**2U blanking panel for 19-inch racks**

**Who needs it, and why**
- Data-centre crews leave unused 2U spaces in the fronts of their racks. Warm exhaust air runs forward through them and is drawn in again by the servers.
- They need a plain blanking panel that stops this air and keeps hands and dropped tools out.

**Volume and supply**
- 30,000 a year, boxed with everything needed to fit one.
- We are a rack-accessory maker with cutting, pressing, folding, welding and finishing in house, plus moulding, extrusion, machining and fastener suppliers.

**Must fit (EIA-310 / IEC 60297)**
- Space 88.9 mm high; panel 482.6 ± 0.4 mm wide and at most 88.1 mm high.
- Opening between posts: 450 mm.
- Posts 2 to 2.5 mm thick, with 9.5 mm square holes, 465.1 ± 1.6 mm apart across the rack.
- Hole heights from the edge of the space: 6.35, 22.23, 38.1, 50.8, 66.68 and 82.55 mm.
- Crews carry M6 rack hardware; ours must match.

**Targets**
- At most 3% of the 2U opening left open.
- A 50 N hand push in the middle bends it by less than 1.5 mm and leaves no set.
- Panel under 600 g, without fixings.
- At most 15 mm behind the posts' front faces, and 10 mm in front, so that doors close.

**Use**
- One person fits or removes it from the front within two minutes, with the rack running and neighbours undisturbed.
- It comes off only with a hand tool.
- Dry indoor air, 10 to 40 °C. Black, no bare metal, no edges that cut.

**Design reasoning**

**What the rack fixes and what the hand asks**

The rack settles the outline: 482.6 mm wide, at most 88.1 mm high, with fixings 465.1 mm apart. What remains is to make a long, thin cover stiff enough and to hold it in square holes.

The load is 50 N in the middle of a 465.1 mm span. Treated as a simple beam, the bending moment is 50 × 465.1 / 4 = 5,800 N mm. To bend less than 1.5 mm in steel (E = 210,000 MPa), the section needs a second moment of area of 50 × 465.1³ / (48 × 210,000 × 1.5) = 333 mm⁴.

**Stiffness from folds, not thickness**

| Choice | Option | Result at the brief's limits | Verdict |
|---|---|---|---|
| Section | Flat steel plate | 3.6 mm thick to reach 333 mm⁴; about 1.2 kg | Too heavy |
| | Flat aluminium plate | 5.2 mm needed, so 6 mm stock; about 0.69 kg | Too heavy |
| | Thin steel, two long edges folded back | About 1,290 mm⁴ from 1.21 mm sheet; about 0.5 kg | Chosen |
| | The same in 2 mm aluminium | Span bends about 0.75 mm; about 0.28 kg | Works, but the lower mass meets no further need |
| Holding | Snap-in tabs | Come off without a tool | Rejected |
| | Four screws | Twice the screws and nuts to handle in two minutes | Rejected |
| | Two screws in cage nuts | Hand tool, front access | Chosen |

The folded section is 87.6 mm over the flanges and 13 mm deep. A flat strip of the same sheet has only 87.6 × 1.21³ / 12 = 13 mm⁴, so the flanges make it about a hundred times stiffer.

The flanges' free edges lie 11 mm from the neutral axis, so their stress under the push is 5,800 × 11 / 1,290 = 49 MPa. DC01 yields at about 180 MPa. The span bends 50 × 465.1³ / (48 × 210,000 × 1,290) = 0.39 mm. The flat ears add to that; I estimate 0.6 mm in all, with about 70 MPa in the ears, still to be tested.

**Passing between the posts**

The flanges must stop short of the posts, while the face must run across them. The flanges are therefore 442 mm long, 4 mm clear of the 450 mm opening at each end. The face continues past them as two flat ears. The flanges' free corners are cut back 3.5 mm and rounded.

A 2 mm wide relief separates each ear from the flange beside it. It runs 3 mm in from the flange's outer face, and the bend ends 2.4 mm in, so its rounded end reaches past the bend.

The ears are 87.8 mm high. A coat of 60 to 100 micrometres a side brings them to 88.0 mm at most. The flanges sit 0.1 mm inside the ears on each edge, which leaves room for scatter in the two bends.

**No hole on the middle line**

The 2U space has its middle at 44.45 mm, where there is no hole. The nearest are the third and fourth, each 6.35 mm away. I put both slots 6.35 mm to the same side. Turned end for end, the panel uses the other pair of holes.

Each slot is 10 × 7 mm, lying along the panel. With the coat on, an M6 screw can still move about 1.9 mm either way along it, which covers the ± 1.6 mm on the posts' spacing. With the screws centred in the posts' holes and the panel pushed fully to one side, the flange is still 2 mm clear of the post.

**Clamping to a square hole**

A cage nut clips into each post, and an M6 × 12 binding head screw passes through the ear into it. The 12.4 mm head covers the slot's width by 2.7 mm a side and stands only 3.7 mm high.

At 3 N m, the clamping force is about 3 / (0.2 × 0.006) = 2,500 N a screw. With friction of 0.15, two screws hold 750 N, once the cage is drawn tight on the post, against a panel weight of 5 N, so four are not needed for strength.

The cage's hooks are 0.4 mm thick and lie between ear and post. They sit 2.6 mm in front of the shoulders, to take the thickest post. From the screw head to the far side of the nut is then 1.4 (coated ear) + 0.4 + 2.6 + 0.4 + 4 = 8.8 mm, so the screw passes right through with 3.2 mm to spare.

**Thirty thousand blanks a year**

Laser cutting would mean about 1.26 m of cut per panel, or 38 km a year. A compound die makes the outline, reliefs and slots in one stroke. The force is about 1,260 × 1.21 × 300 = 460 kN, which suits an 80 t press.

| Piece | Material | Process | What it asks of the shape |
|---|---|---|---|
| Panel | DC01 steel, 1.21 mm, black powder coat | Blanked from coil, brushed, folded on a brake, coated | Openings wider than the sheet; 0.8 mm corner radii; one inside bend radius, 1.2 mm |
| Screw, 2 | C10C steel, zinc plated, with a black finish over the zinc | Bought | Head wider than the slot |
| Square nut, 2 | C10C steel, zinc plated | Bought in its cage | M6 thread |
| Nut cage, 2 | Spring steel, nickel plated | Bought with its nut | Hooks for a 9.5 mm hole |

The die leaves its burr on the back, and brushing removes it before the folds are made. The brake tool must not reach past the reliefs, because the ears cross the bend line and have to stay flat. The panel hangs by a slot for coating.

**From coil to rack**

1. Blank, brush, fold and coat the panel.
2. Box it with two screws and two cage nuts, all loose.
3. At the rack, clip a cage nut into the third hole from the top of the space on each post.
4. Offer up the panel, flanges inward and slots above the middle.
5. Start both screws, centre the panel and tighten.

Removal is the reverse: two screws out, then a straight pull of 13 mm.

**Check against the brief**

| Target | Verdict |
|---|---|
| Width 482.6 ± 0.4 mm | Met: 482.8 mm at most with the coat |
| Height up to 88.1 mm | Met at the ears if the die holds the blank within 0.1 mm: 88.0 mm with the thickest coat; bend scatter at the flanges to be gauged |
| 450 mm opening | Met: flanges 442 mm long |
| Post spacing ± 1.6 mm | Met: ± 1.9 mm at each slot |
| Posts 2 to 2.5 mm, 9.5 mm holes | Thickest post met: 2.6 mm between hooks and shoulders; grip on 2 mm posts to be tested |
| Hole heights | Met: slots on the third hole, or the fourth when turned |
| M6 hardware | Met: M6 × 12 screws and M6 cage nuts, 1 mm pitch |
| At most 3% open | Met: about 1.8% at worst, counting the gap to neighbours, the reliefs and the space behind the ears; no gap is wider than 2 mm, which keeps hands and tools out |
| 50 N, under 1.5 mm, no set | Estimated 0.6 mm; to be tested |
| Under 600 g | Met: 51,850 mm² × 1.21 mm × 7.85 g/cm³ = 493 g, about 505 g coated |
| 15 mm behind the posts | Met: 11.4 mm |
| 10 mm in front | Met: 3.7 + 1.4 + 0.4 = 5.5 mm at the screw heads, up to 6.1 mm on a 2 mm post |
| Two minutes, one person | To be tested; neighbours stay in place, as the panel uses only its own space's holes |
| Hand tool, from the front | Met: two cross-recess screws |
| Black, no bare metal, safe edges | Black met: the panel is coated black, and the screws have a black finish because plain zinc would leave two bright heads on the front; the panel's coat and brushed edges to be tested |
| Dry indoor air, 10 to 40 °C | Coated and plated steel suit it; the coat is to be tested |
| 30,000 a year | Die and press suit it; not costed |

**What I accept**

- A body leaning on the panel will bend it for good. At 250 N the flanges reach 247 MPa, well past yield.
- On a 2 mm post the cage has 0.6 mm of play; whether tightening the screw takes it up is to be tested. This stays open: if it doesn't, the kit needs a second cage with hooks nearer the shoulders.
- The ears rest on the hooks, 0.4 mm or more off the posts, so a push near a long edge can rock the panel slightly.
- The screws are not captive and can be dropped, and there is no handle; the installer holds the ears.
- The coat covers the whole panel, so it is not electrically bonded to the rack.
- Brushing must be written into the blanking step and needs its own inspection.

design.py (build123d, millimetres) builds the pieces and their assembly, and ends with product, the parts list, where each made piece names the folder of its shop programs. Its other words: bodies: what moves as one, the first standing still; flexible: thin and springy; order: each copy with the way it comes from, and how far; stands: false if it is held, hung or bolted down; mounted: what a wall, door or bench holds; beside: lies by the product; carries: the load of its use; yearly: how many are made in a year; spec: the ratings, loads, sizes and flows of such a product; tools: tool points with their payload.

FILE: design.py
"""2U steel blanking panel for 19-inch racks, lying face up beside its screws and cage nuts."""
from math import atan2, degrees

from build123d import *


# Panel: mates with the posts of an EIA-310 rack, 2U
WIDTH = 482.6
HEIGHT = 87.8  # over the ears: 88 with the coat, in a space of 88.9
CHANNEL = 87.6  # over the flanges, with room for the scatter of two bends
DEPTH = 13
SHEET = 1.21  # 18 gauge
BEND_R = 1.2  # inside radius
FLANGE_L = 442  # passes the opening of 450 between the posts
FLANGE_CHAMFER = 3.5
CHAMFER_R = 2
RELIEF_W = 2
RELIEF_DEPTH = 3  # reaches half a thickness past the bend
CORNER_R = 0.8
SLOT_L, SLOT_W = 10, 7  # for M6
SLOT_PITCH = 465.1  # EIA-310 hole centres across the rack
SLOT_OFFSET = 6.35  # EIA-310: the third of the six holes in 2U
SLOTS = [(side * SLOT_PITCH / 2, SLOT_OFFSET) for side in (-1, 1)]

# Rack screw: JIS B 1111 binding head, ISO metric M6 x 12
THREAD, THREAD_PITCH, SCREW_L, TIP_CHAMFER = 6, 1, 12, 0.6
HEAD_D, HEAD_H, HEAD_RIM, DOME_R, CROWN_D = 12.4, 3.7, 1.3, 6, 6.5
RECESS_D, RECESS_W, RECESS_DEPTH = 6, 1.2, 3  # cross recess no. 3

# Cage nut: M6, clips into the 9.5 square hole of an EIA-310 post
NUT_W, NUT_L, NUT_H, NUT_R, NUT_CHAMFER = 11, 10.5, 4, 1.5, 0.3
NUT_MOUTH = 7  # countersink that leads the screw in
CAGE_W, CAGE_L = 12.5, 12  # leaves the wings room to close beside the nut
STRIP, STRIP_R = 0.4, 0.4  # spring strip and the inside of its bends
WING_L, SHOULDER_H = 10, 5.4
POST_HOLE, POST = 9.5, 2.6  # the post's square hole, and the thickest post that the hooks take
NECK_W = POST_HOLE - 2 * STRIP_R  # the bends lie inside the hole, so that shoulders and hooks seat flat
HOOK_SPAN, HOOK_L = 12, 7.5
HOOK_Z = SHOULDER_H + POST
LIP_L, LIP_H = 10, 3
CAGE_HOLE = 7.5


def make_panel():
    with BuildPart() as panel:
        # Channel: the two flanges and their bends
        with BuildSketch(Plane.YZ):
            with BuildLine():
                y = CHANNEL / 2
                FilletPolyline((-y, 0), (-y, DEPTH), (y, DEPTH), (y, 0), radius=BEND_R + SHEET)
                offset(amount=SHEET, side=Side.RIGHT)
            make_face()
        extrude(amount=FLANGE_L / 2, both=True)
        chamfer(panel.edges().filter_by(Axis.Y).group_by(Axis.Z)[0], FLANGE_CHAMFER)
        fillet(panel.edges().filter_by(Axis.Y).filter_by_position(Axis.Z, 0, DEPTH / 2), CHAMFER_R)

        # Face and ears, with the bend reliefs and screw slots
        with BuildSketch(Plane.XY.offset(DEPTH)) as face:
            Rectangle(WIDTH, HEIGHT)
            with GridLocations(0, CHANNEL, 1, 2):
                Rectangle(FLANGE_L, 2 * (BEND_R + SHEET), mode=Mode.SUBTRACT)
            with GridLocations(FLANGE_L + RELIEF_W, CHANNEL, 2, 2):
                SlotOverall(2 * RELIEF_DEPTH, RELIEF_W, rotation=90, mode=Mode.SUBTRACT)
            rows = face.vertices().group_by(Axis.Y)
            fillet(rows[0] + rows[-1], CORNER_R)
            with Locations(*SLOTS):
                SlotOverall(SLOT_L, SLOT_W, mode=Mode.SUBTRACT)
        extrude(amount=-SHEET)
    return panel.part


def make_screw():
    with BuildPart() as screw:
        with BuildSketch(Plane.XZ):
            with BuildLine():
                Polyline((CROWN_D / 2, HEAD_H), (0, HEAD_H), (0, -SCREW_L), (THREAD / 2, -SCREW_L),
                         (THREAD / 2, 0), (HEAD_D / 2, 0), (HEAD_D / 2, HEAD_RIM))
                RadiusArc((CROWN_D / 2, HEAD_H), (HEAD_D / 2, HEAD_RIM), DOME_R)
            make_face()
        revolve(axis=Axis.Z)
        chamfer(screw.edges().sort_by(Axis.Z)[0], TIP_CHAMFER)

        # Cross recess
        for plane in (Plane.XZ, Plane.YZ):
            with BuildSketch(plane):
                Polygon((0, HEAD_H - RECESS_DEPTH), (RECESS_D / 2, HEAD_H), (-RECESS_D / 2, HEAD_H), align=None)
            extrude(amount=RECESS_W / 2, both=True, mode=Mode.SUBTRACT)
    return screw.part


def make_square_nut():
    with BuildPart() as nut:
        with BuildSketch():
            RectangleRounded(NUT_W, NUT_L, NUT_R)
        extrude(amount=NUT_H)
        chamfer(nut.edges().filter_by(Plane.XY), NUT_CHAMFER)
        with Locations((0, 0, NUT_H)):
            CounterSinkHole(THREAD / 2, NUT_MOUTH / 2, counter_sink_angle=90)
    return nut.part


def make_nut_cage():
    # Half sections along the strip's outer face: across, height, radius
    outside = STRIP_R + STRIP
    wall = [(CAGE_W / 2, 0, outside), (CAGE_W / 2, SHOULDER_H, outside)]
    shoulder = wall + [(POST_HOLE / 2, SHOULDER_H, 0)]
    hook = wall + [(NECK_W / 2, SHOULDER_H, STRIP_R), (NECK_W / 2, HOOK_Z, STRIP_R), (HOOK_SPAN / 2, HOOK_Z, 0)]
    lip = [(CAGE_L / 2, 0, outside), (CAGE_L / 2, LIP_H, 0)]

    with BuildPart() as cage:
        # Back with two sprung wings, their narrower hooks, and two lips that keep the nut in
        for plane, half, length in ((Plane.XZ, shoulder, WING_L), (Plane.XZ, hook, HOOK_L), (Plane.YZ, lip, LIP_L)):
            section = [(-u, z, r) for u, z, r in reversed(half)] + half
            with BuildSketch(plane):
                with BuildLine():
                    FilletPolyline([(u, z) for u, z, _ in section], radius=[r for *_, r in section[1:-1]])
                    offset(amount=STRIP, side=Side.LEFT)
                make_face()
            extrude(amount=length / 2, both=True)
        Hole(CAGE_HOLE / 2, STRIP)
    return cage.part


# The fasteners lie loose by the panel's left end
SCREW_LEAN = degrees(atan2((HEAD_D - THREAD) / 2, SCREW_L - TIP_CHAMFER))
SCREW_ON_HEAD = Location((-188, -73, HEAD_H), (180, 0, 0))
SCREW_ON_SIDE = Pos(-211, -69) * Rot(Z=50) * Rot(Y=90 - SCREW_LEAN) * Pos(-HEAD_D / 2, 0)
CAGE_ON_BACK = Pos(-199, -86) * Rot(Z=90)
CAGE_ON_LIP = Pos(-196, -57, CAGE_L / 2) * Rot(Z=-45) * Rot(X=90)

if __name__ == "__main__":
    screw, cage, nut = make_screw(), make_nut_cage(), make_square_nut()
    assembly = Compound(children=[
        Location() * make_panel(),  # Panel-1
        SCREW_ON_HEAD * screw,  # Screw-1
        SCREW_ON_SIDE * screw,  # Screw-2
        CAGE_ON_BACK * cage,  # Nut cage-1
        CAGE_ON_BACK * Pos(Z=STRIP) * nut,  # Square nut-1
        CAGE_ON_LIP * cage,  # Nut cage-2
        CAGE_ON_LIP * Pos(Z=STRIP) * nut,  # Square nut-2
    ])

CAGE_NUT = "cage nut M6 for 9.5 square holes"
FROM_ABOVE = {"from": [0, 0, 1], "travel": 20}
product = {
    "name": "2U steel rack blanking panel",
    "yearly": 30000,
    "pieces": {
        "Panel": {"folder": "panel", "material": "steel DC01", "finish": "black paint"},
        "Screw": {"bought": "JIS B 1111 binding head screw M6x12, cross recess", "material": "cold-heading steel C10C",
                  "finish": "black paint",  # over the zinc plating
                  "threads": [{"male": True, "d": THREAD, "pitch": THREAD_PITCH, "from": [0, 0, 0], "to": [0, 0, -SCREW_L]}]},
        "Nut cage": {"bought": CAGE_NUT, "material": "spring steel", "finish": "nickel", "flexible": True},
        "Square nut": {"bought": CAGE_NUT, "material": "cold-heading steel C10C", "finish": "zinc steel",
                       "threads": [{"male": False, "d": THREAD, "pitch": THREAD_PITCH, "from": [0, 0, 0], "to": [0, 0, NUT_H]}]},
    },
    # One body: the fasteners are loose until fitted, and each nut floats in its cage
    "bodies": {"panel": ["Panel-1"]},
    "beside": ["Screw-1", "Screw-2", "Nut cage-1", "Square nut-1", "Nut cage-2", "Square nut-2"],
    # The kit is laid out; at the rack the cage nuts go in first, then the panel, then the screws
    "order": [
        {"put": ["Panel-1"]},
        {"put": ["Screw-1", "Screw-2"], **FROM_ABOVE},
        {"put": ["Nut cage-1", "Square nut-1"], **FROM_ABOVE},
        {"put": ["Nut cage-2", "Square nut-2"], **FROM_ABOVE},
    ],
    "stands": False,
    "mounted": ["Panel-1"],
    "carries": [{"on": ["Panel-1"], "newtons": 50}],
    "spec": {
        "mates": [["Panel-1", "rack 19 2U"]],
        # No handle and no captive screws: the panel is held by its ears
        "swap": {"pull": [0, 0, 1], "grip": "Panel-1", "tools": True, "undo": ["Screw-1", "Screw-2"]},
        "size": [WIDTH, None, None],
        "watts": 0,
        "grams": 500,
    },
}
